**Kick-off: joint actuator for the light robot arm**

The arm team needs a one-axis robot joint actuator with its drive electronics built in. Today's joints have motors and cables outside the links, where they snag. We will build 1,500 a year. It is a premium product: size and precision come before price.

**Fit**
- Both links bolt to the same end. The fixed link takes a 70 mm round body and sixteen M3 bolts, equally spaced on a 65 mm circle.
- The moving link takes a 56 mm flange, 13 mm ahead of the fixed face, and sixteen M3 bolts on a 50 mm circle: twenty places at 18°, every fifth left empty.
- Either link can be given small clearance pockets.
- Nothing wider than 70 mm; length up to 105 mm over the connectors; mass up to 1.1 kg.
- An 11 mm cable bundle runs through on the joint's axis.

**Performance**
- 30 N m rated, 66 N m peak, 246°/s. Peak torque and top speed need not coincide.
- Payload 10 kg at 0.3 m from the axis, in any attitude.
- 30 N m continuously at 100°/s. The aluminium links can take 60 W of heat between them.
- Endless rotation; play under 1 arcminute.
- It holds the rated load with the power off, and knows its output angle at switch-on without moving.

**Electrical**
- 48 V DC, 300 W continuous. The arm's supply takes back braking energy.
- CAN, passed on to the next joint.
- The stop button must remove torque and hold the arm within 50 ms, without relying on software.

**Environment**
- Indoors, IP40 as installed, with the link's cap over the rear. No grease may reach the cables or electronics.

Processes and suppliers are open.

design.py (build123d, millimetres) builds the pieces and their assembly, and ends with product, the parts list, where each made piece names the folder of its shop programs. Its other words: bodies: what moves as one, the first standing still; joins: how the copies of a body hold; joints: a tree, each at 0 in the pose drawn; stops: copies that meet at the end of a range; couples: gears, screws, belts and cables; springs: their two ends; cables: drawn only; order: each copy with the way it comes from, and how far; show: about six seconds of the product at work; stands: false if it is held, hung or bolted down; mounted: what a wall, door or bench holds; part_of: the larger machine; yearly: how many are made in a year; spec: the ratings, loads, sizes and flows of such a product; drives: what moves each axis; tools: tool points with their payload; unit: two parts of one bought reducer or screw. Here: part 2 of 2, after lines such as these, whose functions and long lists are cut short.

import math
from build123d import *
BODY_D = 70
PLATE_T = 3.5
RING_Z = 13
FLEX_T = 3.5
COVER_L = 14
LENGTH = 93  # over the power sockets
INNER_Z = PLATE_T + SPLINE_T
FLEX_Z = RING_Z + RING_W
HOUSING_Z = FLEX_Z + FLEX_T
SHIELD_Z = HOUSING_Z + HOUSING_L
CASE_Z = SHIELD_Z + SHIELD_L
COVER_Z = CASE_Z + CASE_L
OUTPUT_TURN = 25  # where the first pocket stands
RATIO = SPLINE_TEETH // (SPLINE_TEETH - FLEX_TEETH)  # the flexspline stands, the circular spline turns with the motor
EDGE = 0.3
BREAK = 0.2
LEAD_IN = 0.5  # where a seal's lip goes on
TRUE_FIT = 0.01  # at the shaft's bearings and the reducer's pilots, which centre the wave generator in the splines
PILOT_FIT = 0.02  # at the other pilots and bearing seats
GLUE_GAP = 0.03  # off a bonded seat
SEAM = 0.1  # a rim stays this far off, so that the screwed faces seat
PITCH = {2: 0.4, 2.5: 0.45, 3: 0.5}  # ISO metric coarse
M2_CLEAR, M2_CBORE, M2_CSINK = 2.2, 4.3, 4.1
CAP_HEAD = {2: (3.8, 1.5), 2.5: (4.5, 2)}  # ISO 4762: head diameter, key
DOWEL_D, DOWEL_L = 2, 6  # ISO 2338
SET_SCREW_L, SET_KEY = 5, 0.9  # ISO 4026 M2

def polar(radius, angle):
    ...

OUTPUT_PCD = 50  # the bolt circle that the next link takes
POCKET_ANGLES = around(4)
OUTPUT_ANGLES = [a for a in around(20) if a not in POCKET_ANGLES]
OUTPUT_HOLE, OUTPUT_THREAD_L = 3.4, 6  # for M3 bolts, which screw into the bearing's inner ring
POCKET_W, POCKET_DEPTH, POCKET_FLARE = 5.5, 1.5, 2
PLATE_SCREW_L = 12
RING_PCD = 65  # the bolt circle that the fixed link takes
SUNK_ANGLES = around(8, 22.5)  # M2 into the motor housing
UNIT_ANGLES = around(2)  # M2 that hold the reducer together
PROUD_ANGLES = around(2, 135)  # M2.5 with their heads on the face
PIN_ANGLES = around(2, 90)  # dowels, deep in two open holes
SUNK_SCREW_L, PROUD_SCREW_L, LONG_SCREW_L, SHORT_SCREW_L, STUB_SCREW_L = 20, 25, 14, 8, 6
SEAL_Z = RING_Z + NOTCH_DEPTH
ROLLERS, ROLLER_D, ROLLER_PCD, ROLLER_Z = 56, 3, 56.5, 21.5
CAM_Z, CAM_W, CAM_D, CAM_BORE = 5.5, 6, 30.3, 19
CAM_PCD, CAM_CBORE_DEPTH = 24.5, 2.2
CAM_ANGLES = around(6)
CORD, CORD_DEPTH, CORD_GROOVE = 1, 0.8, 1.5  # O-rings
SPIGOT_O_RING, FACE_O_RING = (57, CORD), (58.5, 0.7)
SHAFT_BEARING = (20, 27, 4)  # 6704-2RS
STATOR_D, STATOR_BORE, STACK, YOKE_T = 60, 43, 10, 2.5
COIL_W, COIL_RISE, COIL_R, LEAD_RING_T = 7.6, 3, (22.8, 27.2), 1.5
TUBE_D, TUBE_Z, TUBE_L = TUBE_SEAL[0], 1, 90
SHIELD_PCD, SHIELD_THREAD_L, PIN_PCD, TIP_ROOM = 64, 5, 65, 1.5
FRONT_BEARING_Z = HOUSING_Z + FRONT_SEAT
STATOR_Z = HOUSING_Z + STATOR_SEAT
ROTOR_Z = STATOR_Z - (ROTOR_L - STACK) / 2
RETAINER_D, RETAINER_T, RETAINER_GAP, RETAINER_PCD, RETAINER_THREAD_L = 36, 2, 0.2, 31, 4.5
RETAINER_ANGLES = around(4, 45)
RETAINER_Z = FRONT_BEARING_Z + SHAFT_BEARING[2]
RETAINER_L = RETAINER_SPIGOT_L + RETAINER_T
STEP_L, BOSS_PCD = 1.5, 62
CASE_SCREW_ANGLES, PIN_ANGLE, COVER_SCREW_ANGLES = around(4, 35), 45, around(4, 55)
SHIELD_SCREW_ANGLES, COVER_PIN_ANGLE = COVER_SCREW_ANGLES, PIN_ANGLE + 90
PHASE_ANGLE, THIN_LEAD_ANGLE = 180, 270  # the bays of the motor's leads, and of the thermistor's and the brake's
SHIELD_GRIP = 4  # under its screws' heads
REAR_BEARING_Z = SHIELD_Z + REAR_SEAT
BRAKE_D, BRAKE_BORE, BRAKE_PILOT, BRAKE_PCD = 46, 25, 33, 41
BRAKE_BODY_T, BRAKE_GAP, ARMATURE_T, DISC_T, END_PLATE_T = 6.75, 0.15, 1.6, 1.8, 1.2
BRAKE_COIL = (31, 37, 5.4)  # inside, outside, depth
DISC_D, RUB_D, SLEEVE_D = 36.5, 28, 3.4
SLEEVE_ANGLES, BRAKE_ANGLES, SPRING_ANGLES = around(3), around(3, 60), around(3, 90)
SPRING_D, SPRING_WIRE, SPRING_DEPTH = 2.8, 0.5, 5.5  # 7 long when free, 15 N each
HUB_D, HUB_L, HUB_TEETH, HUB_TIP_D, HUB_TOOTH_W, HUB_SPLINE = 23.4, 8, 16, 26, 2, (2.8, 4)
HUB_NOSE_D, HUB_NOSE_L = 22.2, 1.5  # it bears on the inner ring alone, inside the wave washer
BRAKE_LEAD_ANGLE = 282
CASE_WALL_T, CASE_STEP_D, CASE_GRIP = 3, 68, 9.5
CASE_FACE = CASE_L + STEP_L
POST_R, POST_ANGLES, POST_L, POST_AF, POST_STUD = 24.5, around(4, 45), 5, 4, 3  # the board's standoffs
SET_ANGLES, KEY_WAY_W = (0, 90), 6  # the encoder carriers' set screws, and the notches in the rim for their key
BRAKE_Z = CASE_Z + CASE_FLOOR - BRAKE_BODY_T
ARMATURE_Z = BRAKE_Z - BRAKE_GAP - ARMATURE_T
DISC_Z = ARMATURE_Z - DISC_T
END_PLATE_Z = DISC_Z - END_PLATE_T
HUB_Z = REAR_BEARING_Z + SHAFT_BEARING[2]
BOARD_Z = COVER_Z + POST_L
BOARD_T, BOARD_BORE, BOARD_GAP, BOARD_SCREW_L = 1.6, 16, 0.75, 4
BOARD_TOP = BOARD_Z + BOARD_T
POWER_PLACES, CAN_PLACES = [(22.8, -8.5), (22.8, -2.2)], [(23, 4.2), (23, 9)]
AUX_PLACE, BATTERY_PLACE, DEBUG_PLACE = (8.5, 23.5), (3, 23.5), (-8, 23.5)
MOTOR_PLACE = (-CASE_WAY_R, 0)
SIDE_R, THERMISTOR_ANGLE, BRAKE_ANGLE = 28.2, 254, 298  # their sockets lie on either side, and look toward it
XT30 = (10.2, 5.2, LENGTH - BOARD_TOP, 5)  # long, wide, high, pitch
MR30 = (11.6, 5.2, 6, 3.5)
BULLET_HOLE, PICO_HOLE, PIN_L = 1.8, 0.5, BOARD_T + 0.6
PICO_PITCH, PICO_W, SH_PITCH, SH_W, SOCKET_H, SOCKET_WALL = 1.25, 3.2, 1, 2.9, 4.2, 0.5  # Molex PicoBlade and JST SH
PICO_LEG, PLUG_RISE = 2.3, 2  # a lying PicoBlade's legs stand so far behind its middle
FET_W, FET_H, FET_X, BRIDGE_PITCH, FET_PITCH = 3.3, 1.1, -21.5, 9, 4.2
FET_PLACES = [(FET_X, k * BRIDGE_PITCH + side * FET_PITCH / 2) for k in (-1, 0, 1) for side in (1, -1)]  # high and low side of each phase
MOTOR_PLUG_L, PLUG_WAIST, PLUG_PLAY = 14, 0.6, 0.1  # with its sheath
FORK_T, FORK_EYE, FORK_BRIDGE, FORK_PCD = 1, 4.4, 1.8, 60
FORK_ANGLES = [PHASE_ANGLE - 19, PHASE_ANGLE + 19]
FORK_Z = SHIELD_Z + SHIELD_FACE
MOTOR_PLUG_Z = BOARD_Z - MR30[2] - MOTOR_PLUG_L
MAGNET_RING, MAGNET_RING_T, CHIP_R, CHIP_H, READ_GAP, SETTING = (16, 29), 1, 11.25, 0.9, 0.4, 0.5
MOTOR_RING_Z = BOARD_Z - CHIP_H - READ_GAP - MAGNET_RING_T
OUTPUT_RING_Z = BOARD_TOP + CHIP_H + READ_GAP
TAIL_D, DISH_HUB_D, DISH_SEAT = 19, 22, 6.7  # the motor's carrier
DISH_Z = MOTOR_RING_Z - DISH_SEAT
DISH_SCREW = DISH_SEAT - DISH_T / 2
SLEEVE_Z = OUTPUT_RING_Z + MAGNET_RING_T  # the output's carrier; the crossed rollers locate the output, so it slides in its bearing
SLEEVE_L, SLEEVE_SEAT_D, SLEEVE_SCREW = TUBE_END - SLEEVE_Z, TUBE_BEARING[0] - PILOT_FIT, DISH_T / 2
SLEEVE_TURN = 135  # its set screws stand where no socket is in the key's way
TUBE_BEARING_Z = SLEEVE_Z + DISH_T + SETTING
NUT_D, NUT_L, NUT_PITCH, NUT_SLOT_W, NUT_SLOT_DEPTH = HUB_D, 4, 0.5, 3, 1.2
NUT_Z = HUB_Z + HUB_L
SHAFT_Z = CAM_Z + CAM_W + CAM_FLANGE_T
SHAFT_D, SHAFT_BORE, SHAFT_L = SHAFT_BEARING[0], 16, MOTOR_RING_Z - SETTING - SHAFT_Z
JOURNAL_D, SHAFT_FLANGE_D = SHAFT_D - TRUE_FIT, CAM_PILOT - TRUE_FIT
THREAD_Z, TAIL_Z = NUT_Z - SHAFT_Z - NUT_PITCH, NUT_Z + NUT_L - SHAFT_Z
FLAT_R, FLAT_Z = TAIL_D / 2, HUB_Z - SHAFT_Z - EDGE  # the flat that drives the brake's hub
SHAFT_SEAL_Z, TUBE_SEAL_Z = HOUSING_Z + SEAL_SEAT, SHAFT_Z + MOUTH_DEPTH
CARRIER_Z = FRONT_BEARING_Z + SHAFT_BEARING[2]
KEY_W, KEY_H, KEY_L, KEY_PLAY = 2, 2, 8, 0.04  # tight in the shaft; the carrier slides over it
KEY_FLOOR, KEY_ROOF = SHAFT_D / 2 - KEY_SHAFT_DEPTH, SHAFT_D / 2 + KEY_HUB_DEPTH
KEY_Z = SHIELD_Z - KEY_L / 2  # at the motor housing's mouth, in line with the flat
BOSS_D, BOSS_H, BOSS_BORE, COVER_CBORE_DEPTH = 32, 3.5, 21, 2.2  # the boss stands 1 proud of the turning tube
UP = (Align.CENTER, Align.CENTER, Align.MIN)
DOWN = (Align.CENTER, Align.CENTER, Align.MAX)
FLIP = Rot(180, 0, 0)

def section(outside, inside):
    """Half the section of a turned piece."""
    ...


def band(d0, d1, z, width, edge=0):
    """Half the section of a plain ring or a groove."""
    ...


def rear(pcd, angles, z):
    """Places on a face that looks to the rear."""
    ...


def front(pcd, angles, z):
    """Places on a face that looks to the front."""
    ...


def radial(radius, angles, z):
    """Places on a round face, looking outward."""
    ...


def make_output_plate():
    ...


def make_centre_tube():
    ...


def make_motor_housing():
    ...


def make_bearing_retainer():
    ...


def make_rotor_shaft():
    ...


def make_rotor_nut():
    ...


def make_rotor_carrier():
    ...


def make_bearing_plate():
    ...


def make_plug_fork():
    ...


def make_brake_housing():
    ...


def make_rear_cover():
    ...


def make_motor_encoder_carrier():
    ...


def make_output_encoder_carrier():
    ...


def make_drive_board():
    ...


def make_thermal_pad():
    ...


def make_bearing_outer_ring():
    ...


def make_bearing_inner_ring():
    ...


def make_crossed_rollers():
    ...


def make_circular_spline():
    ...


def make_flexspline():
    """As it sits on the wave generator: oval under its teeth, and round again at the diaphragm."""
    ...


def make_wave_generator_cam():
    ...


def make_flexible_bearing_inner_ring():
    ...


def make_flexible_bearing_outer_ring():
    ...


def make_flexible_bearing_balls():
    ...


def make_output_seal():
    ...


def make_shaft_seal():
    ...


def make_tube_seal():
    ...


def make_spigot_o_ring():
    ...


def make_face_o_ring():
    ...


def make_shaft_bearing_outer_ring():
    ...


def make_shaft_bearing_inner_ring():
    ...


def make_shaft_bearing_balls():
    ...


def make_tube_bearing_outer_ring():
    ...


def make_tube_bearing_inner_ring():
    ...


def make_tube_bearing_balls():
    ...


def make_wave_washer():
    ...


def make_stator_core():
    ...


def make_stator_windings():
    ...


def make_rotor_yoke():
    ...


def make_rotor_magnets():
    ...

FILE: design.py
# ---- The brake, bought
def make_brake_body():
    with BuildPart() as body:
        revolve(section([(BRAKE_D, 0), (BRAKE_D, BRAKE_BODY_T, EDGE), (BRAKE_PILOT - PILOT_FIT, BRAKE_BODY_T), (BRAKE_PILOT - PILOT_FIT, BRAKE_BODY_T + STEP_L, EDGE)],
                        [(BRAKE_BORE, 0), (BRAKE_BORE, BRAKE_BODY_T + STEP_L)]), Axis.Z)
        revolve(band(*BRAKE_COIL[:2], 0, BRAKE_COIL[2]), Axis.Z, mode=Mode.SUBTRACT)
        with Locations(front(BRAKE_PCD, SPRING_ANGLES, 0)):
            Hole(SPRING_D / 2 + SEAM, SPRING_DEPTH)
        with Locations(rear(BRAKE_PCD, SLEEVE_ANGLES + BRAKE_ANGLES, BRAKE_BODY_T)):
            Hole(1, BRAKE_BODY_T)
        with Locations(Rot(0, 0, BRAKE_LEAD_ANGLE) * Pos(BRAKE_PCD / 2, 0, BRAKE_COIL[2] / 2)):  # the leads' way out
            Box(8, 2.6, 1.6, mode=Mode.SUBTRACT)
    return body.part


def make_brake_coil():
    with BuildPart() as coil:
        revolve(band(*BRAKE_COIL[:2], EDGE, BRAKE_COIL[2] - EDGE), Axis.Z)
    return coil.part


def make_brake_spring():
    with BuildPart() as spring:
        revolve(band(SPRING_D - 2 * SPRING_WIRE, SPRING_D, 0, SPRING_DEPTH + BRAKE_GAP), Axis.Z)
    return spring.part


def make_brake_armature():
    with BuildPart() as armature:
        revolve(band(RUB_D - 1, BRAKE_D, 0, ARMATURE_T), Axis.Z)
        with BuildSketch():
            with PolarLocations(BRAKE_PCD / 2 + SLEEVE_D / 2, len(SLEEVE_ANGLES)):  # it slides on the sleeves
                SlotCenterToCenter(SLEEVE_D, SLEEVE_D + SEAM)
        extrude(amount=ARMATURE_T, mode=Mode.SUBTRACT)
    return armature.part


def make_brake_end_plate():
    with BuildPart() as plate:
        revolve(band(RUB_D, BRAKE_D, 0, END_PLATE_T), Axis.Z)
        with Locations(rear(BRAKE_PCD, SLEEVE_ANGLES, 0)):
            Cylinder(SLEEVE_D / 2, BRAKE_Z - END_PLATE_Z, align=UP)
        with Locations(front(BRAKE_PCD, SLEEVE_ANGLES, 0)):
            CounterSinkHole(M2_CLEAR / 2, M2_CSINK / 2, BRAKE_Z - END_PLATE_Z, 90)
    return plate.part


def hub_teeth(play, z):
    with BuildSketch(Plane.XY.offset(z)) as sketch:
        with PolarLocations(HUB_TIP_D / 2 + play, HUB_TEETH, 180 / HUB_TEETH):
            Rectangle((HUB_TIP_D - HUB_D) / 2 + EDGE, HUB_TOOTH_W + play, align=(Align.MAX, Align.CENTER))
    return sketch.sketch


def make_brake_disc():
    with BuildPart() as disc:
        revolve(band(HUB_D + BREAK, DISC_D, 0, DISC_T), Axis.Z)
        extrude(hub_teeth(0.04, 0), amount=DISC_T, mode=Mode.SUBTRACT)
    return disc.part


def make_brake_hub():
    with BuildPart() as hub:
        revolve(section([(HUB_NOSE_D, 0, SEAM), (HUB_NOSE_D, HUB_NOSE_L), (HUB_D, HUB_NOSE_L, BREAK), (HUB_D, HUB_L, BREAK)], [(0, 0), (0, HUB_L)]), Axis.Z)
        extrude(hub_teeth(0, HUB_SPLINE[0]), amount=HUB_SPLINE[1])
        with BuildSketch():
            Circle(JOURNAL_D / 2 + TRUE_FIT)
            split(bisect_by=Plane.YZ.offset(FLAT_R + PILOT_FIT), keep=Keep.BOTTOM)
        extrude(amount=HUB_L, mode=Mode.SUBTRACT)
    return hub.part


# ---- Encoder rings and the board's parts that other pieces meet
def magnet_ring():
    with BuildPart() as ring:
        revolve(band(*MAGNET_RING, 0, MAGNET_RING_T), Axis.Z)
    return ring.part


def make_motor_encoder_ring():
    return magnet_ring()


def make_output_encoder_ring():
    return magnet_ring()


def make_mosfet():
    with BuildPart() as fet:
        Box(FET_W, FET_W, FET_H, align=UP)
    return fet.part


def keyed(long, wide, z=0):
    """A bullet connector's outline: two cut corners keep it from going in the wrong way."""
    with BuildSketch(Plane.XY.offset(z)) as sketch:
        Rectangle(long, wide)
        chamfer(sketch.vertices().group_by(Axis.X)[0], wide / 4)
    return sketch.sketch


def make_power_socket():
    long, wide, high, pitch = XT30
    with BuildPart() as socket:
        extrude(keyed(long, wide), amount=high / 2)
        extrude(keyed(long - 1.2, wide - 1.2), amount=high)
        with GridLocations(pitch, 0, 2, 1):
            Cylinder(BULLET_HOLE / 2 - SEAM, PIN_L, align=DOWN)
        with Locations((0, 0, high)), GridLocations(pitch, 0, 2, 1):
            CounterSinkHole(1, 1.4, high / 2, 90)
    return socket.part


def make_motor_socket():
    long, wide, high, pitch = MR30
    with BuildPart() as socket:
        extrude(keyed(long, wide), amount=high)
        extrude(keyed(long - 1.2, wide - 1.2, high), amount=1.5 - high, mode=Mode.SUBTRACT)
        with GridLocations(pitch, 0, 3, 1):
            Cylinder(BULLET_HOLE / 2 - SEAM, PIN_L, align=DOWN)
    return socket.part


def make_motor_plug():
    """From its foot, where the leads go in."""
    long, wide, high, pitch = MR30
    with BuildPart() as plug:
        extrude(keyed(long - 1.2, wide - 1.2, MOTOR_PLUG_L), amount=high - 1.5)
        chamfer(plug.edges().group_by(Axis.Z)[-1], LEAD_IN)
        extrude(keyed(long, wide), amount=MOTOR_PLUG_L)
        with BuildSketch(Plane.XY.offset(FORK_Z - MOTOR_PLUG_Z)):
            Rectangle(long, wide)
            Rectangle(long - 2 * PLUG_WAIST, wide - 2 * PLUG_WAIST, mode=Mode.SUBTRACT)
        extrude(amount=FORK_T + PLUG_PLAY, mode=Mode.SUBTRACT)
    return plug.part


def header(poles, pitch, wide, legs):
    """A shrouded header, mouth up; a slot in one wall keys its plug."""
    long = (poles - 1) * pitch + 3
    with BuildPart() as socket:
        Box(long, wide, SOCKET_H, align=UP)
        with Locations((0, 0, SOCKET_H)):
            Box(long - 2 * SOCKET_WALL, wide - 2 * SOCKET_WALL, SOCKET_H - 1, align=DOWN, mode=Mode.SUBTRACT)
        with Locations((0, wide / 2, SOCKET_H)):
            Box(1, wide, 2, align=DOWN, mode=Mode.SUBTRACT)
        with Locations((0, 0, SOCKET_H - 1)), GridLocations(pitch, 0, poles, 1):
            Cylinder(0.2, SOCKET_H - 1 + (PIN_L if legs else 0), align=DOWN)
    return socket.part


def header_plug(poles, pitch, wide):
    long = (poles - 1) * pitch + 3
    with BuildPart() as plug:
        with Locations((0, 0, SOCKET_H)):
            Box(long, wide, PLUG_RISE, align=UP)
            Box(long - 2 * SOCKET_WALL, wide - 2 * SOCKET_WALL, SOCKET_H - 1, align=DOWN)
        with Locations((0, wide / 4, SOCKET_H)):
            Box(0.8, wide / 2, 1.8, align=DOWN)
        with GridLocations(pitch, 0, poles, 1):
            Cylinder(0.2, SOCKET_H - 0.8, align=UP, mode=Mode.SUBTRACT)
    return plug.part


def make_can_socket():
    return header(3, PICO_PITCH, PICO_W, True)


def make_brake_socket():
    """It lies on its -y side, and its legs are bent down behind it."""
    behind = SOCKET_H / 2 - PICO_LEG
    with BuildPart() as socket:
        add(header(2, PICO_PITCH, PICO_W, False))
        with GridLocations(PICO_PITCH, 0, 2, 1), Locations((0, 0, behind)):
            Box(0.3, PICO_W / 2 + PIN_L, 0.3, align=(Align.CENTER, Align.MAX, Align.CENTER))
            Box(0.3, 0.3, -behind, align=(Align.CENTER, Align.MAX, Align.MIN))
    return socket.part


def make_brake_plug():
    return header_plug(2, PICO_PITCH, PICO_W)


def make_aux_socket():
    return header(4, SH_PITCH, SH_W, False)


def make_debug_socket():
    return header(3, SH_PITCH, SH_W, False)


def make_battery_socket():
    return header(2, SH_PITCH, SH_W, False)


def make_thermistor_socket():
    return header(2, SH_PITCH, SH_W, False)


def make_thermistor_plug():
    return header_plug(2, SH_PITCH, SH_W)


# ---- Fasteners
def cap_screw(size, length):
    head, key = CAP_HEAD[size]
    with BuildPart() as screw:
        revolve(section([(size, -length, 0.12 * size), (size, 0), (head, 0), (head, size, 0.1 * size)], [(0, -length), (0, size)]), Axis.Z)
        with BuildSketch(Plane.XY.offset(size)):
            RegularPolygon(key / 2, 6, major_radius=False)
        extrude(amount=-0.55 * size, mode=Mode.SUBTRACT)
    return screw.part


def countersunk_screw(length):
    """DIN 7991 M2; its top lies on z = 0."""
    cone = (M2_CSINK - 2) / 2
    with BuildPart() as screw:
        revolve(section([(2, -length, BREAK), (2, -cone), (M2_CSINK - BREAK, -SEAM), (M2_CSINK - BREAK, 0)], [(0, -length), (0, 0)]), Axis.Z)
        with BuildSketch():
            RegularPolygon(CAP_HEAD[2][1] / 2, 6, major_radius=False)
        extrude(amount=-0.8, mode=Mode.SUBTRACT)
        Cone(CAP_HEAD[2][1] / 2 - SEAM, CAP_HEAD[2][1] / 2 + 0.4, EDGE, align=DOWN, mode=Mode.SUBTRACT)  # the socket's mouth
    return screw.part


def make_set_screw():
    with BuildPart() as screw:
        revolve(section([(2, -SET_SCREW_L, 0.24), (2, 0)], [(0, -SET_SCREW_L), (0, 0)]), Axis.Z)
        with BuildSketch():
            RegularPolygon(SET_KEY / 2, 6, major_radius=False)
        extrude(amount=-1.95, mode=Mode.SUBTRACT)
    return screw.part


def make_board_screw():
    with BuildPart() as screw:
        revolve(section([(2, -BOARD_SCREW_L, BREAK), (2, 0), (4, 0), (4, 1.6, 0.8)], [(0, -BOARD_SCREW_L), (0, 1.6)]), Axis.Z)
        with Locations((0, 0, 1.6)), PolarLocations(0, 2, angular_range=180):
            Box(2, 0.5, 1, align=DOWN, mode=Mode.SUBTRACT)
    return screw.part


def make_standoff():
    with BuildPart() as post:
        with BuildSketch():
            RegularPolygon(POST_AF / 2, 6, major_radius=False, rotation=30)
        extrude(amount=POST_L)
        Cylinder(1, POST_STUD, align=DOWN)
        with Locations((0, 0, POST_L)):
            Hole(1, POST_L - 1.5)
    return post.part


def make_dowel():
    with BuildPart() as dowel:
        Cylinder(DOWEL_D / 2, DOWEL_L, align=UP)
        chamfer(dowel.edges().filter_by(GeomType.CIRCLE), BREAK)
    return dowel.part


def make_rotor_key():
    with BuildPart() as key:
        with BuildSketch():
            SlotOverall(KEY_L, KEY_W)
        extrude(amount=KEY_H)
        chamfer(key.faces().filter_by(Plane.XY).edges(), BREAK)
    return key.part


AXIS = Plane(origin=(0, 0, BODY_D / 2), x_dir=(0, 0, 1), z_dir=(0, 1, 0))


def at(z, x=0, y=0, turn=0):
    return AXIS.location * Location((x, y, z), (0, 0, turn))


def ring_of(pcd, angles, z, turn=0):
    return [at(z, *polar(pcd / 2, a + turn), a + turn) for a in angles]


def lying(angle, wide, toward):
    """A socket on its side on the board, with its mouth toward rising (1) or falling (-1) angles."""
    return at(BOARD_TOP + wide / 2, *polar(SIDE_R, angle), angle + 90 + 90 * toward) * Rot(90, 0, 0) * Pos(0, 0, -SOCKET_H / 2)


def point(z, x=0, y=0):
    return [round(v, 3) for v in at(z, x, y).position]


if __name__ == "__main__":
    dowel, mosfet, standoff, spring = make_dowel(), make_mosfet(), make_standoff(), make_brake_spring()
    outer, inner, balls = make_shaft_bearing_outer_ring(), make_shaft_bearing_inner_ring(), make_shaft_bearing_balls()
    short_screw, long_screw, sunk_screw, proud_screw = cap_screw(2, SHORT_SCREW_L), cap_screw(2, LONG_SCREW_L), cap_screw(2, SUNK_SCREW_L), cap_screw(2.5, PROUD_SCREW_L)
    plate_screw, brake_screw, board_screw = countersunk_screw(PLATE_SCREW_L), countersunk_screw(SHORT_SCREW_L), make_board_screw()
    stub_screw, set_screw = cap_screw(2, STUB_SCREW_L), make_set_screw()
    power_socket, can_socket = make_power_socket(), make_can_socket()
    set_screws = [*[at(DISH_Z) * place for place in radial((TAIL_D - PILOT_FIT) / 2 + SET_SCREW_L, SET_ANGLES, DISH_SCREW)],
                  *[at(SLEEVE_Z, turn=SLEEVE_TURN) * place for place in radial((TUBE_D - GLUE_GAP) / 2 + SET_SCREW_L, SET_ANGLES, SLEEVE_SCREW)]]
    bearings = (FRONT_BEARING_Z, REAR_BEARING_Z)
    dowels = [*ring_of(RING_PCD, PIN_ANGLES, HOUSING_Z), *ring_of(PIN_PCD, [PIN_ANGLE], SHIELD_Z), *ring_of(BOSS_PCD, [PIN_ANGLE], CASE_Z - STEP_L),
              *ring_of(BOSS_PCD, [COVER_PIN_ANGLE], CASE_Z + CASE_FACE)]
    assembly = Compound(children=[
        at(HOUSING_Z) * make_motor_housing(),  # Motor housing-1
        at(SHIELD_Z) * make_bearing_plate(),  # Bearing plate-1
        at(CASE_Z) * make_brake_housing(),  # Brake housing-1
        at(COVER_Z) * make_rear_cover(),  # Rear cover-1
        at(0, turn=OUTPUT_TURN) * make_output_plate(),  # Output plate-1
        at(TUBE_Z) * make_centre_tube(),  # Centre tube-1
        at(SHAFT_Z) * make_rotor_shaft(),  # Rotor shaft-1
        at(CARRIER_Z) * make_rotor_carrier(),  # Rotor carrier-1
        at(KEY_Z, KEY_FLOOR) * Rot(0, 90, 0) * make_rotor_key(),  # Rotor key-1
        at(RETAINER_Z) * make_bearing_retainer(),  # Bearing retainer-1
        at(NUT_Z) * make_rotor_nut(),  # Rotor nut-1
        at(FORK_Z) * make_plug_fork(),  # Plug fork-1
        at(DISH_Z) * make_motor_encoder_carrier(),  # Motor encoder carrier-1
        at(SLEEVE_Z, turn=SLEEVE_TURN) * make_output_encoder_carrier(),  # Output encoder carrier-1
        at(BOARD_Z) * make_drive_board(),  # Drive board-1
        at(BOARD_TOP + FET_H, FET_X) * make_thermal_pad(),  # Thermal pad-1
        at(RING_Z) * make_bearing_outer_ring(),  # Bearing outer ring-1
        at(INNER_Z, turn=OUTPUT_TURN) * make_bearing_inner_ring(),  # Bearing inner ring-1
        at(ROLLER_Z) * make_crossed_rollers(),  # Crossed rollers-1
        at(SEAL_Z) * FLIP * make_output_seal(),  # Output seal-1
        at(FLEX_Z - CORD_DEPTH * FACE_O_RING[1] / 2) * make_face_o_ring(),  # Face O-ring-1
        at(PLATE_T, turn=OUTPUT_TURN) * make_circular_spline(),  # Circular spline-1
        at(FLEX_Z) * make_flexspline(),  # Flexspline-1
        at(CAM_Z) * make_wave_generator_cam(),  # Wave generator cam-1
        at(CAM_Z) * make_flexible_bearing_inner_ring(),  # Flexible bearing inner ring-1
        at(CAM_Z) * make_flexible_bearing_balls(),  # Flexible bearing balls-1
        at(CAM_Z) * make_flexible_bearing_outer_ring(),  # Flexible bearing outer ring-1
        at(HOUSING_Z + CORD_DEPTH / 2) * make_spigot_o_ring(),  # Spigot O-ring-1
        at(SHAFT_SEAL_Z) * make_shaft_seal(),  # Shaft seal-1
        at(TUBE_SEAL_Z) * make_tube_seal(),  # Tube seal-1
        *[at(z) * outer for z in bearings],  # Shaft bearing outer ring
        *[at(z) * inner for z in bearings],  # Shaft bearing inner ring
        *[at(z) * balls for z in bearings],  # Shaft bearing balls
        at(TUBE_BEARING_Z) * make_tube_bearing_outer_ring(),  # Tube bearing outer ring-1
        at(TUBE_BEARING_Z) * make_tube_bearing_inner_ring(),  # Tube bearing inner ring-1
        at(TUBE_BEARING_Z) * make_tube_bearing_balls(),  # Tube bearing balls-1
        at(HUB_Z) * make_wave_washer(),  # Wave washer-1
        at(STATOR_Z) * make_stator_core(),  # Stator core-1
        at(STATOR_Z) * make_stator_windings(),  # Stator windings-1
        at(ROTOR_Z) * make_rotor_yoke(),  # Rotor yoke-1
        at(ROTOR_Z) * make_rotor_magnets(),  # Rotor magnets-1
        at(BRAKE_Z) * make_brake_body(),  # Brake body-1
        at(BRAKE_Z) * make_brake_coil(),  # Brake coil-1
        *[place * spring for place in ring_of(BRAKE_PCD, SPRING_ANGLES, BRAKE_Z - BRAKE_GAP)],  # Brake spring
        at(ARMATURE_Z) * make_brake_armature(),  # Brake armature-1
        at(DISC_Z) * make_brake_disc(),  # Brake disc-1
        at(END_PLATE_Z) * make_brake_end_plate(),  # Brake end plate-1
        at(HUB_Z) * make_brake_hub(),  # Brake hub-1
        at(MOTOR_RING_Z) * make_motor_encoder_ring(),  # Motor encoder ring-1
        at(OUTPUT_RING_Z) * make_output_encoder_ring(),  # Output encoder ring-1
        *[at(BOARD_TOP, *place) * mosfet for place in FET_PLACES],  # MOSFET
        *[at(BOARD_TOP, *place) * power_socket for place in POWER_PLACES],  # Power socket
        *[at(BOARD_TOP, *place) * can_socket for place in CAN_PLACES],  # CAN socket
        at(BOARD_TOP, *AUX_PLACE, 90) * make_aux_socket(),  # Aux socket-1
        at(BOARD_TOP, *BATTERY_PLACE, 90) * make_battery_socket(),  # Battery socket-1
        at(BOARD_TOP, *DEBUG_PLACE, 90) * make_debug_socket(),  # Debug socket-1
        at(BOARD_Z, *MOTOR_PLACE, 90) * FLIP * make_motor_socket(),  # Motor socket-1
        at(MOTOR_PLUG_Z, *MOTOR_PLACE, 90) * make_motor_plug(),  # Motor plug-1
        lying(BRAKE_ANGLE, PICO_W, -1) * make_brake_socket(),  # Brake socket-1
        lying(BRAKE_ANGLE, PICO_W, -1) * make_brake_plug(),  # Brake plug-1
        lying(THERMISTOR_ANGLE, SH_W, 1) * make_thermistor_socket(),  # Thermistor socket-1
        lying(THERMISTOR_ANGLE, SH_W, 1) * make_thermistor_plug(),  # Thermistor plug-1
        *[place * standoff for place in ring_of(2 * POST_R, POST_ANGLES, BOARD_Z - POST_L)],  # Standoff
        *[place * Pos(0, 0, -DOWEL_L / 2) * dowel for place in dowels],  # Dowel
        *[place * FLIP * plate_screw for place in ring_of(OUTPUT_PCD, POCKET_ANGLES, POCKET_DEPTH, OUTPUT_TURN)],  # Plate screw
        *[place * FLIP * sunk_screw for place in ring_of(RING_PCD, SUNK_ANGLES, SEAL_Z)],  # Ring screw
        *[place * FLIP * long_screw for place in ring_of(RING_PCD, UNIT_ANGLES, SEAL_Z)],  # Reducer screw
        *[place * FLIP * proud_screw for place in ring_of(RING_PCD, PROUD_ANGLES, RING_Z)],  # Proud screw
        *[place * FLIP * short_screw for place in ring_of(CAM_PCD, CAM_ANGLES, CAM_Z + CAM_CBORE_DEPTH)],  # Cam screw
        *[place * stub_screw for place in ring_of(RETAINER_PCD, RETAINER_ANGLES, RETAINER_Z + RETAINER_L)],  # Retainer screw
        *[place * stub_screw for place in ring_of(FORK_PCD, FORK_ANGLES, FORK_Z + FORK_T)],  # Fork screw
        *[place * set_screw for place in set_screws],  # Set screw
        *[place * short_screw for place in ring_of(SHIELD_PCD, SHIELD_SCREW_ANGLES, SHIELD_Z + SHIELD_GRIP)],  # Bearing plate screw
        *[place * FLIP * brake_screw for place in ring_of(BRAKE_PCD, SLEEVE_ANGLES, END_PLATE_Z)],  # End plate screw
        *[place * brake_screw for place in ring_of(BRAKE_PCD, BRAKE_ANGLES, COVER_Z)],  # Brake screw
        *[place * long_screw for place in ring_of(BOSS_PCD, CASE_SCREW_ANGLES, CASE_Z - STEP_L + CASE_GRIP)],  # Brake housing screw
        *[place * board_screw for place in ring_of(2 * POST_R, POST_ANGLES, BOARD_TOP)],  # Board screw
        *[place * long_screw for place in ring_of(BOSS_PCD, COVER_SCREW_ANGLES, COVER_Z + COVER_L - COVER_CBORE_DEPTH)],  # Cover screw
    ])


def copies(name, *numbers):
    return [f"{name}-{n}" for n in numbers or (1,)]


def every(name, count):
    return copies(name, *range(1, count + 1))


def one(*names):
    return [f"{name}-1" for name in names]


def made(folder, finish="anodised aluminium", material="aluminium 6061-T6"):
    return {"folder": folder, "material": material, "finish": finish}


def bought(name, material, finish, grams, **more):
    return {"bought": name, "material": material, "finish": finish, "grams": grams, **more}


def tapped(size, pcd, angles, z0, z1):
    return [{"male": False, "d": size, "pitch": PITCH[size], "from": [*polar(pcd / 2, a), z0], "to": [*polar(pcd / 2, a), z1]} for a in angles]


def shank(z0, z1):
    return [{"male": True, "d": 2, "pitch": PITCH[2], "from": [0, 0, z0], "to": [0, 0, z1]}]


def nut_thread(male, z0, z1):
    return [{"male": male, "d": SHAFT_D, "pitch": NUT_PITCH, "from": [0, 0, z0], "to": [0, 0, z1]}]


def put(names, way, travel):
    return {"put": names, "from": way, "travel": travel}


def heading(angle):
    x, y = polar(1, angle)
    return [round(y, 3), 0, round(x, 3)]


def lead(d, colour, *stops):
    """stops: (z, x, y, heading)."""
    return {"d": d, "finish": f"{colour} silicone", "through": [["frame", point(z, x, y), way] for z, x, y, way in stops]}


def beside(radius, angle, along):
    """A place so far along the tangent, toward rising angles."""
    return [a + b for a, b in zip(polar(radius, angle), polar(along, angle + 90))]


def to_socket(angle, wide, toward, out):
    """The stops of a thin lead through the brake housing's way and the board's notch, and round a bend into a lying plug."""
    z, mouth = BOARD_TOP + wide / 2, toward * (SOCKET_H / 2 + PLUG_RISE)
    rise = beside(SIDE_R + out, angle, mouth + toward * BEND_R)
    return (COVER_Z - CASE_WALL_T / 2, *rise, REAR), (z - BEND_R, *rise, REAR), (z, *beside(SIDE_R + out, angle, mouth), heading(angle - 90 * toward))


def phase_lead(colour, y):
    return lead(1.6, colour, (LEADS_Z, -LEAD_R, y, REAR), (MOTOR_PLUG_Z, MOTOR_PLACE[0], y, REAR))


def thermistor_lead(out):
    start = polar(LEAD_R + out, THIN_LEAD_ANGLE - 3)
    return lead(0.7, "white", (LEADS_Z, *start, REAR), (FORK_Z - BEND_R, *start, REAR), *to_socket(THERMISTOR_ANGLE, SH_W, 1, out))


def brake_lead(colour, out):
    z, way = BRAKE_Z + BRAKE_COIL[2] / 2, heading(BRAKE_LEAD_ANGLE)
    stops = [(z, *beside(r, BRAKE_LEAD_ANGLE, out), way) for r in (BRAKE_COIL[1] / 2, BRAKE_D / 2)]
    return lead(0.9, colour, *stops, *to_socket(BRAKE_ANGLE, PICO_W, -1, out))


FRONT, REAR = [0, -1, 0], [0, 1, 0]
REDUCER = "strain wave reducer, hat unit 17 on a crossed roller bearing, 101 to 1, 30 N m"
STATOR = "frameless torque motor 60 x 10, stator, 48 V, 0.48 N m at 5 A, with thermistor"
ROTOR = "frameless torque motor 60 x 10, rotor, 20 poles, bore 33"
BRAKE = "spring-applied brake 0.5 N m, 24 V 7 W, hollow, 46 x 11.5"
BEARING_6704 = "ball bearing 6704-2RS, 20 x 27 x 4"
BEARING_6703 = "ball bearing 6703-2RS, 17 x 23 x 4"
ENCODER_RING = "axial magnet ring for iC-MU, 29 x 16 x 1, 32 and 31 pole pairs of 1.28 mm"
LEADS_Z = STATOR_Z + STACK + COIL_RISE + LEAD_RING_T
LEAD_R, BEND_R = 26, 2.8
WAVE_GENERATOR = one("Wave generator cam", "Flexible bearing inner ring", "Flexible bearing balls", "Flexible bearing outer ring")
BOARD_PARTS = every("MOSFET", 6) + every("Power socket", 2) + every("CAN socket", 2) + one("Aux socket", "Battery socket", "Debug socket", "Brake socket", "Thermistor socket")


def shaft_bearing(n):
    return [f"Shaft bearing {part}-{n}" for part in ("outer ring", "inner ring", "balls")]


product = {
    "name": "Hollow-shaft strain wave joint actuator, 70 mm, with brake",
    "yearly": 1500,
    "pieces": {
        "Motor housing": made("motor_housing"),
        "Bearing plate": made("bearing_plate"),
        "Brake housing": made("brake_housing"),
        "Rear cover": made("rear_cover"),
        "Output plate": made("output_plate"),
        "Centre tube": made("centre_tube", "grey steel", "stainless steel 420"),
        "Rotor shaft": {**made("rotor_shaft", "ground steel", "alloy steel 42CrMo4"), "threads": nut_thread(True, THREAD_Z, TAIL_Z)},
        "Rotor nut": {**made("rotor_nut", "blackened steel", "free-cutting steel 11SMnPb30"), "threads": nut_thread(False, 0, NUT_L)},
        "Bearing retainer": made("bearing_retainer", "aluminium"),
        "Plug fork": made("plug_fork", "stainless steel", "stainless steel 304"),
        "Rotor carrier": made("rotor_carrier", "aluminium"),
        "Motor encoder carrier": made("motor_encoder_carrier", "aluminium"),
        "Output encoder carrier": made("output_encoder_carrier", "aluminium"),
        "Drive board": made("drive_board", "green", "FR4"),
        "Thermal pad": made("thermal_pad", "blue silicone", "silicone"),  # a soft, ceramic-filled grade of 5 W/m K
        "Bearing outer ring": bought(REDUCER, "bearing steel", "blackened steel", 87),
        "Bearing inner ring": bought(REDUCER, "bearing steel", "ground steel", 83, threads=tapped(3, OUTPUT_PCD, OUTPUT_ANGLES, 0, OUTPUT_THREAD_L) + tapped(2, OUTPUT_PCD, POCKET_ANGLES, 0, OUTPUT_THREAD_L)),
        "Crossed rollers": bought(REDUCER, "bearing steel", "bright steel", 9),
        "Output seal": bought(REDUCER, "rubber NBR", "black rubber", 1.2),

        "Face O-ring": bought(REDUCER, "rubber NBR", "black rubber", 0.1),
        "Circular spline": bought(REDUCER, "ductile iron", "ground steel", 29),
        "Flexspline": bought(REDUCER, "alloy steel", "bright steel", 46, threads=tapped(2, RING_PCD, UNIT_ANGLES, 0, FLEX_T)),
        "Wave generator cam": bought(REDUCER, "alloy steel", "grey steel", 25),
        "Flexible bearing inner ring": bought(REDUCER, "bearing steel", "ground steel", 6),
        "Flexible bearing balls": bought(REDUCER, "bearing steel", "bright steel", 3),
        "Flexible bearing outer ring": bought(REDUCER, "bearing steel", "ground steel", 8),
        "Spigot O-ring": {"bought": "ORING 57x1", "material": "rubber NBR", "finish": "black rubber"},
        "Shaft seal": bought("rotary shaft seal 22 x 28 x 4, type G, fkm", "rubber FKM", "brown rubber", 1.3),
        "Tube seal": bought("rotary shaft seal 15 x 21 x 3, type G, fkm", "rubber FKM", "brown rubber", 0.7),
        "Shaft bearing outer ring": bought(BEARING_6704, "bearing steel", "ground steel", 3),
        "Shaft bearing inner ring": bought(BEARING_6704, "bearing steel", "ground steel", 2.3),
        "Shaft bearing balls": bought(BEARING_6704, "bearing steel", "bright steel", 0.4),
        "Tube bearing outer ring": bought(BEARING_6703, "bearing steel", "ground steel", 2.1),
        "Tube bearing inner ring": bought(BEARING_6703, "bearing steel", "ground steel", 1.5),
        "Tube bearing balls": bought(BEARING_6703, "bearing steel", "bright steel", 0.4),
        "Wave washer": bought("wave spring washer for bearing 6704, 26.7 x 23 x 0.4, 1.8 free, 50 N", "spring steel", "bright steel", 0.45, flexible=True),
        "Stator core": bought(STATOR, "laminated silicon steel", "grey steel", 68),
        "Stator windings": bought(STATOR, "copper, varnished", "copper", 42),
        "Rotor yoke": bought(ROTOR, "mild steel S235", "zinc steel", 25),
        "Rotor magnets": bought(ROTOR, "neodymium magnets", "nickel", 20),
        "Brake body": bought(BRAKE, "mild steel S235", "zinc steel", 50, threads=tapped(2, BRAKE_PCD, SLEEVE_ANGLES, 0, BRAKE_BODY_T) + tapped(2, BRAKE_PCD, BRAKE_ANGLES, BRAKE_BODY_T, 0)),
        "Brake coil": bought(BRAKE, "copper, potted", "copper", 9),
        "Brake spring": bought(BRAKE, "spring steel", "bright steel", 0.1),
        "Brake armature": bought(BRAKE, "mild steel S235", "grey steel", 13),
        "Brake disc": bought(BRAKE, "friction lining", "dark brown plastic", 2),
        "Brake end plate": bought(BRAKE, "mild steel S235", "zinc steel", 10),
        "Brake hub": bought("splined hub for the brake, bore 20 with a flat", "steel C45", "blackened steel", 8),
        "Motor encoder ring": bought(ENCODER_RING, "bonded ferrite on steel", "dark grey plastic", 2.4),
        "Output encoder ring": bought(ENCODER_RING, "bonded ferrite on steel", "dark grey plastic", 2.4),
        "MOSFET": bought("MOSFET CSD19537Q3, 100 V, 12 milliohm", "epoxy, copper", "black plastic", 0.04),
        "Power socket": bought("socket XT30, female, upright, 2 poles, 15 A", "PA6, brass", "yellow plastic", 1),
        "CAN socket": bought("socket PicoBlade 1.25, 3 poles, upright", "PA6, brass", "white plastic", 0.1),
        "Aux socket": bought("socket JST SH 1.0, 4 poles, upright", "PA6, brass", "white plastic", 0.1),
        "Battery socket": bought("socket JST SH 1.0, 2 poles, upright", "PA6, brass", "white plastic", 0.1),
        "Debug socket": bought("socket JST SH 1.0, 3 poles, upright", "PA6, brass", "white plastic", 0.1),
        "Motor socket": bought("socket MR30, upright, 3 poles, 15 A", "PA6, brass", "yellow plastic", 0.9),
        "Motor plug": bought("plug MR30 with sheath, 3 poles, 15 A", "PA6, brass", "yellow plastic", 1.5),
        "Brake socket": bought("socket PicoBlade 1.25, 2 poles, side entry, 1 A", "PA6, brass", "white plastic", 0.1),
        "Brake plug": bought("plug PicoBlade 1.25, 2 poles, 1 A", "PA6, brass", "white plastic", 0.1),
        "Thermistor socket": bought("socket JST SH 1.0, 2 poles, side entry", "PA6, brass", "white plastic", 0.1),
        "Thermistor plug": bought("plug JST SH 1.0, 2 poles", "PA6, brass", "white plastic", 0.1),
        "Standoff": bought("male-female hexagon standoff M2 x 5 + 3, 4 across flats, brass", "brass", "brass", 0.58, threads=shank(0, -POST_STUD) + tapped(2, 0, [0], POST_L, 1.5)),
        "Dowel": {"bought": "ISO2338 2x6"},
        "Rotor key": bought("parallel key DIN6885 A 2 x 2 x 8, steel C45", "steel C45", "bright steel", 0.24),
        "Plate screw": bought("countersunk socket screw DIN7991 M2 x 12, A2", "stainless steel 304", "stainless steel", 0.3, threads=shank(-1.2, -PLATE_SCREW_L)),
        "End plate screw": bought("countersunk socket screw DIN7991 M2 x 8, A2", "stainless steel 304", "stainless steel", 0.2, threads=shank(-1.2, -SHORT_SCREW_L)),
        "Brake screw": bought("countersunk socket screw DIN7991 M2 x 8, A2", "stainless steel 304", "stainless steel", 0.2, threads=shank(-1.2, -SHORT_SCREW_L)),
        "Ring screw": {"bought": "ISO4762 M2x20", "finish": "blackened steel"},
        "Reducer screw": {"bought": "ISO4762 M2x14", "finish": "blackened steel"},
        "Proud screw": {"bought": "ISO4762 M2.5x25", "finish": "blackened steel"},
        "Cam screw": {"bought": "ISO4762 M2x8", "finish": "blackened steel"},
        "Bearing plate screw": {"bought": "ISO4762 M2x8", "finish": "blackened steel"},
        "Brake housing screw": {"bought": "ISO4762 M2x14", "finish": "blackened steel"},
        "Cover screw": {"bought": "ISO4762 M2x14", "finish": "blackened steel"},
        "Retainer screw": {"bought": "ISO4762 M2x6", "finish": "blackened steel"},
        "Fork screw": {"bought": "ISO4762 M2x6", "finish": "blackened steel"},
        "Set screw": {"bought": "ISO4026 M2x5"},
        "Board screw": {"bought": "ISO7045 M2x4"},
    },
    "bodies": {
        "frame": one("Motor housing"),
        "output": one("Output plate", "Centre tube", "Circular spline", "Bearing inner ring", "Crossed rollers", "Output encoder carrier", "Output encoder ring",
                      "Tube bearing inner ring") + every("Plate screw", 4) + copies("Set screw", 3, 4),
        "rotor": one("Rotor shaft", "Rotor key", "Rotor carrier", "Rotor yoke", "Rotor magnets", "Tube seal", "Brake hub", "Brake disc", "Rotor nut", "Motor encoder carrier", "Motor encoder ring")
        + WAVE_GENERATOR + every("Cam screw", 6) + every("Set screw", 2) + every("Shaft bearing inner ring", 2) + every("Shaft bearing balls", 2),
        "armature": one("Brake armature"),
    },
    # "glue" is epoxy on stator, rotor and magnet rings, and elsewhere a retaining compound; no bond has to be parted to take the actuator down.
    # Every screw goes in with thread locker, and a film of flange sealant keeps the grease in behind the output plate
    "joins": [
        ["Centre tube-1", "Output plate-1", "glue"],
        ["Stator core-1", "Motor housing-1", "glue"],
        ["Rotor yoke-1", "Rotor carrier-1", "glue"],
        ["Motor encoder ring-1", "Motor encoder carrier-1", "glue"],
        ["Output encoder ring-1", "Output encoder carrier-1", "glue"],
        ["Shaft seal-1", "Motor housing-1", "press"],
        ["Tube seal-1", "Rotor shaft-1", "press"],
        ["Tube bearing outer ring-1", "Rear cover-1", "glue"],  # it comes off with the cover, which frees the board
        ["Thermal pad-1", "Rear cover-1", "glue"],  # its self-adhesive side
        *[[dowel, "Motor housing-1", "glue"] for dowel in every("Dowel", 3)],
        ["Dowel-4", "Bearing plate-1", "glue"],
        ["Dowel-5", "Brake housing-1", "glue"],
        *[[part, "Drive board-1", "solder"] for part in BOARD_PARTS + one("Motor socket")],
        ["Brake plug-1", "Brake socket-1", "press"],  # both hold by their contacts' friction
        ["Thermistor plug-1", "Thermistor socket-1", "press"],
    ],
    "joints": [
        {"name": "output", "type": "hinge", "on": "frame", "moves": "output", "at": point(ROLLER_Z), "axis": REAR},
        {"name": "rotor", "type": "hinge", "on": "frame", "moves": "rotor", "at": point(FRONT_BEARING_Z + SHAFT_BEARING[2] / 2), "axis": REAR},
        # The coil pulls the armature across its air gap, and the springs push it back.
        {"name": "brake release", "type": "slide", "on": "frame", "moves": "armature", "at": point(ARMATURE_Z), "axis": REAR, "range": [0, BRAKE_GAP]},
    ],
    "stops": [{"joint": "brake release", "at": 0, "between": ["Brake armature-1", "Brake disc-1"]},
              {"joint": "brake release", "at": BRAKE_GAP, "between": ["Brake armature-1", "Brake body-1"]}],
    "springs": [{"copy": spring, "from": ["armature", point(BRAKE_Z - BRAKE_GAP, *polar(BRAKE_PCD / 2, a))], "to": ["frame", point(BRAKE_Z + SPRING_DEPTH, *polar(BRAKE_PCD / 2, a))]}
                for spring, a in zip(every("Brake spring", 3), SPRING_ANGLES)],
    "couples": [{"follows": "rotor", "drive": "output", "ratio": RATIO, "between": ["Flexible bearing outer ring-1", "Circular spline-1"], "unit": True}],
    # 0.48 N m at 5 A, times 101, at 65% efficiency is 31 N m; the peak takes 11 A; 41 rpm is 4140 rpm at the rotor, and 42 V.
    # 30 N m at the output drive back with 0.14 N m, and the brake holds 0.5.
    # Duty: the rated torque holds at 2000 rpm of the rotor, which loses some 50 W into the two links; top speed is for short moves or light loads.
    # The thermistors in the winding and beside the bridges cut the current back before either overheats.
    "drives": [{"joint": "output", "by": ["Stator core-1", "Rotor magnets-1"], "rated": 30, "peak": 66, "speed": 246, "brake": True}],
    "tools": [{"on": "Output plate-1", "at": point(0), "payload_kg": 10}],
    # Rails: VBUS, 24 to 48 V, capped by the controller at 300 W (6.3 A at 48 V), from the robot's fused battery or regenerating supply at a power socket; the second one takes a capacitor or the next joint.
    #   VSTOP, the same voltage through the robot's stop button, 0.3 A, at the aux socket; nothing on the board feeds it.
    #   +12V, 0.3 A, stepped down from VBUS; VGATE, switched from +12V by VSTOP, for the gate drivers; +5V, 0.3 A, from +12V, for the encoders; +3V3, 0.15 A, from +5V, for controller and CAN.
    # Motor: three half bridges, the motor socket (15 A), three leads of 0.75 mm2. Thermistor: an input of the controller, the thermistor socket, two thin leads.
    # Brake: on VSTOP, a low-side switch with its diode, pulsed to 24 V, 0.3 A, to pull in and to 12 V to hold, the brake socket, two thin leads. Encoders: two chips on the board, on SPI, with no cable.
    # CAN: two sockets in line, ended outside. Cell: outside, through a resistor and a diode, so that it is never charged.
    # Stop: the button opens VSTOP. Brake coil and gate drivers then lose their supply, whatever the motor feeds into VBUS, and the controller's break input trips.
    "cables": [
        *[phase_lead(colour, k * MR30[3]) for k, colour in ((-1, "red"), (0, "yellow"), (1, "blue"))],
        *[thermistor_lead(k * SH_PITCH) for k in (-0.5, 0.5)],
        *[brake_lead(colour, k * PICO_PITCH) for k, colour in ((-0.5, "red"), (0.5, "black"))],
    ],
    "order": [
        {"put": one("Motor housing")},
        put(one("Shaft seal"), FRONT, 10),
        put(shaft_bearing(1), REAR, 35),
        put(one("Bearing retainer"), REAR, 30),
        put(every("Retainer screw", 4), REAR, 30),
        put(one("Stator core", "Stator windings"), REAR, 25),  # its leads stand under the ways that they will pass
        put(one("Motor plug"), REAR, 10),  # it comes on the stator's leads, which hold it upright
        {"group": "shaft", "steps": [{"put": one("Rotor shaft")}, put(one("Tube seal"), FRONT, 10)]},
        put(["@shaft"], FRONT, 70),
        {"put": one("Rotor key"), "path": [[4 * v for v in heading(0)], [0, 35, 0]]},  # once the shaft is through its bearing
        {"group": "rotor", "steps": [{"put": one("Rotor carrier")}, put(one("Rotor yoke", "Rotor magnets"), REAR, 20)]},
        put(["@rotor"], REAR, 55),
        put(every("Dowel", 2), FRONT, 10),
        put(copies("Dowel", 3), REAR, 10),
        {"group": "bearing plate", "steps": [{"put": one("Bearing plate")}, put(one("Wave washer"), FRONT, 12), put(shaft_bearing(2), FRONT, 12), put(copies("Dowel", 4), REAR, 10)]},
        put(["@bearing plate"], REAR, 30),
        put(every("Bearing plate screw", 4), REAR, 20),
        {"put": one("Plug fork"), "path": [[0, 0, 6], [0, 25, 0]]},
        put(every("Fork screw", 2), REAR, 15),
        put(one("Brake hub"), REAR, 25),
        put(one("Rotor nut"), REAR, 15),
        {"group": "brake", "steps": [  # the brake comes with its end plate screwed on, and is released while it slides over the hub
            {"put": one("Brake body", "Brake coil", "Brake armature", "Brake disc", "Brake end plate") + every("Brake spring", 3)},
            put(every("End plate screw", 3), FRONT, 12),
            put(one("Brake housing"), REAR, 20),
            put(every("Brake screw", 3), REAR, 12),
            put(copies("Dowel", 5), REAR, 10)]},
        put(["@brake"], REAR, 25),
        put(every("Brake housing screw", 4), REAR, 25),
        put(one("Spigot O-ring"), FRONT, 25),
        {"group": "reducer", "steps": [
            {"put": one("Bearing outer ring", "Bearing inner ring", "Crossed rollers", "Output seal", "Face O-ring", "Circular spline", "Flexspline") + WAVE_GENERATOR},
            put(every("Reducer screw", 2), FRONT, 30)]},
        put(["@reducer"], FRONT, 25),
        put(every("Ring screw", 8) + every("Proud screw", 2), FRONT, 40),
        put(every("Cam screw", 6), FRONT, 15),  # these and the ring's screws are drawn up crosswise while the rotor is turned
        {"group": "output", "steps": [{"put": one("Output plate")}, put(one("Centre tube"), REAR, 15)]},
        put(["@output"], FRONT, 90),
        put(every("Plate screw", 4), FRONT, 16),
        put(every("Standoff", 4), REAR, 20),
        {"group": "motor encoder", "steps": [{"put": one("Motor encoder carrier")}, put(one("Motor encoder ring"), REAR, 5)]},
        put(["@motor encoder"], REAR, 25),
        *[put(copies("Set screw", n), heading(a), 25) for n, a in enumerate(SET_ANGLES, 1)],  # a gauge across the standoffs sets the ring
        {"group": "board", "steps": [{"put": one("Drive board")}, put(BOARD_PARTS, REAR, 10), put(one("Motor socket"), FRONT, 10)]},
        put(["@board"], REAR, 30),
        put(every("Board screw", 4), REAR, 15),  # they leave it 0.1 of play; the chips bear 0.5
        {"put": one("Thermistor plug"), "path": [[4 * v for v in heading(THERMISTOR_ANGLE + 90)], [0, 15, 0]]},
        {"put": one("Brake plug"), "path": [[4 * v for v in heading(BRAKE_ANGLE - 90)], [0, 15, 0]]},
        {"group": "output encoder", "steps": [{"put": one("Output encoder carrier")}, put(one("Output encoder ring"), FRONT, 5)]},
        put(["@output encoder"], REAR, 15),
        *[put(copies("Set screw", n), heading(a + SLEEVE_TURN), 25) for n, a in enumerate(SET_ANGLES, 3)],  # a feeler on the chip sets the ring
        {"group": "cover", "steps": [{"put": one("Rear cover")}, put(one("Tube bearing outer ring", "Tube bearing inner ring", "Tube bearing balls"), FRONT, 15), put(one("Thermal pad"), FRONT, 15)]},
        put(["@cover"], REAR, 25),
        put(every("Cover screw", 4), REAR, 25),
    ],
    "show": [{"move": {"brake release": BRAKE_GAP}, "seconds": 0.2}, {"move": {"output": 180}, "seconds": 1.6}, {"move": {"output": -180}, "seconds": 2.8},
             {"move": {"output": 0}, "seconds": 1.6}, {"move": {"brake release": 0}, "seconds": 0.2}],
    "stands": False,
    "mounted": one("Bearing outer ring"),
    "part_of": "robot arm",
    # IP40 holds with the next link's cap over the sockets; the bare windows keep out only a finger
    "spec": {"size": [BODY_D, LENGTH, BODY_D], "grams": 985, "volts": 48, "watts": 300, "ip": 40,
             "mates": [["Output plate-1", f"PCD {OUTPUT_PCD}"], ["Bearing outer ring-1", f"PCD {RING_PCD}"]],
             "loads": [{"joint": "output", "newton_metres": 66}]},
}
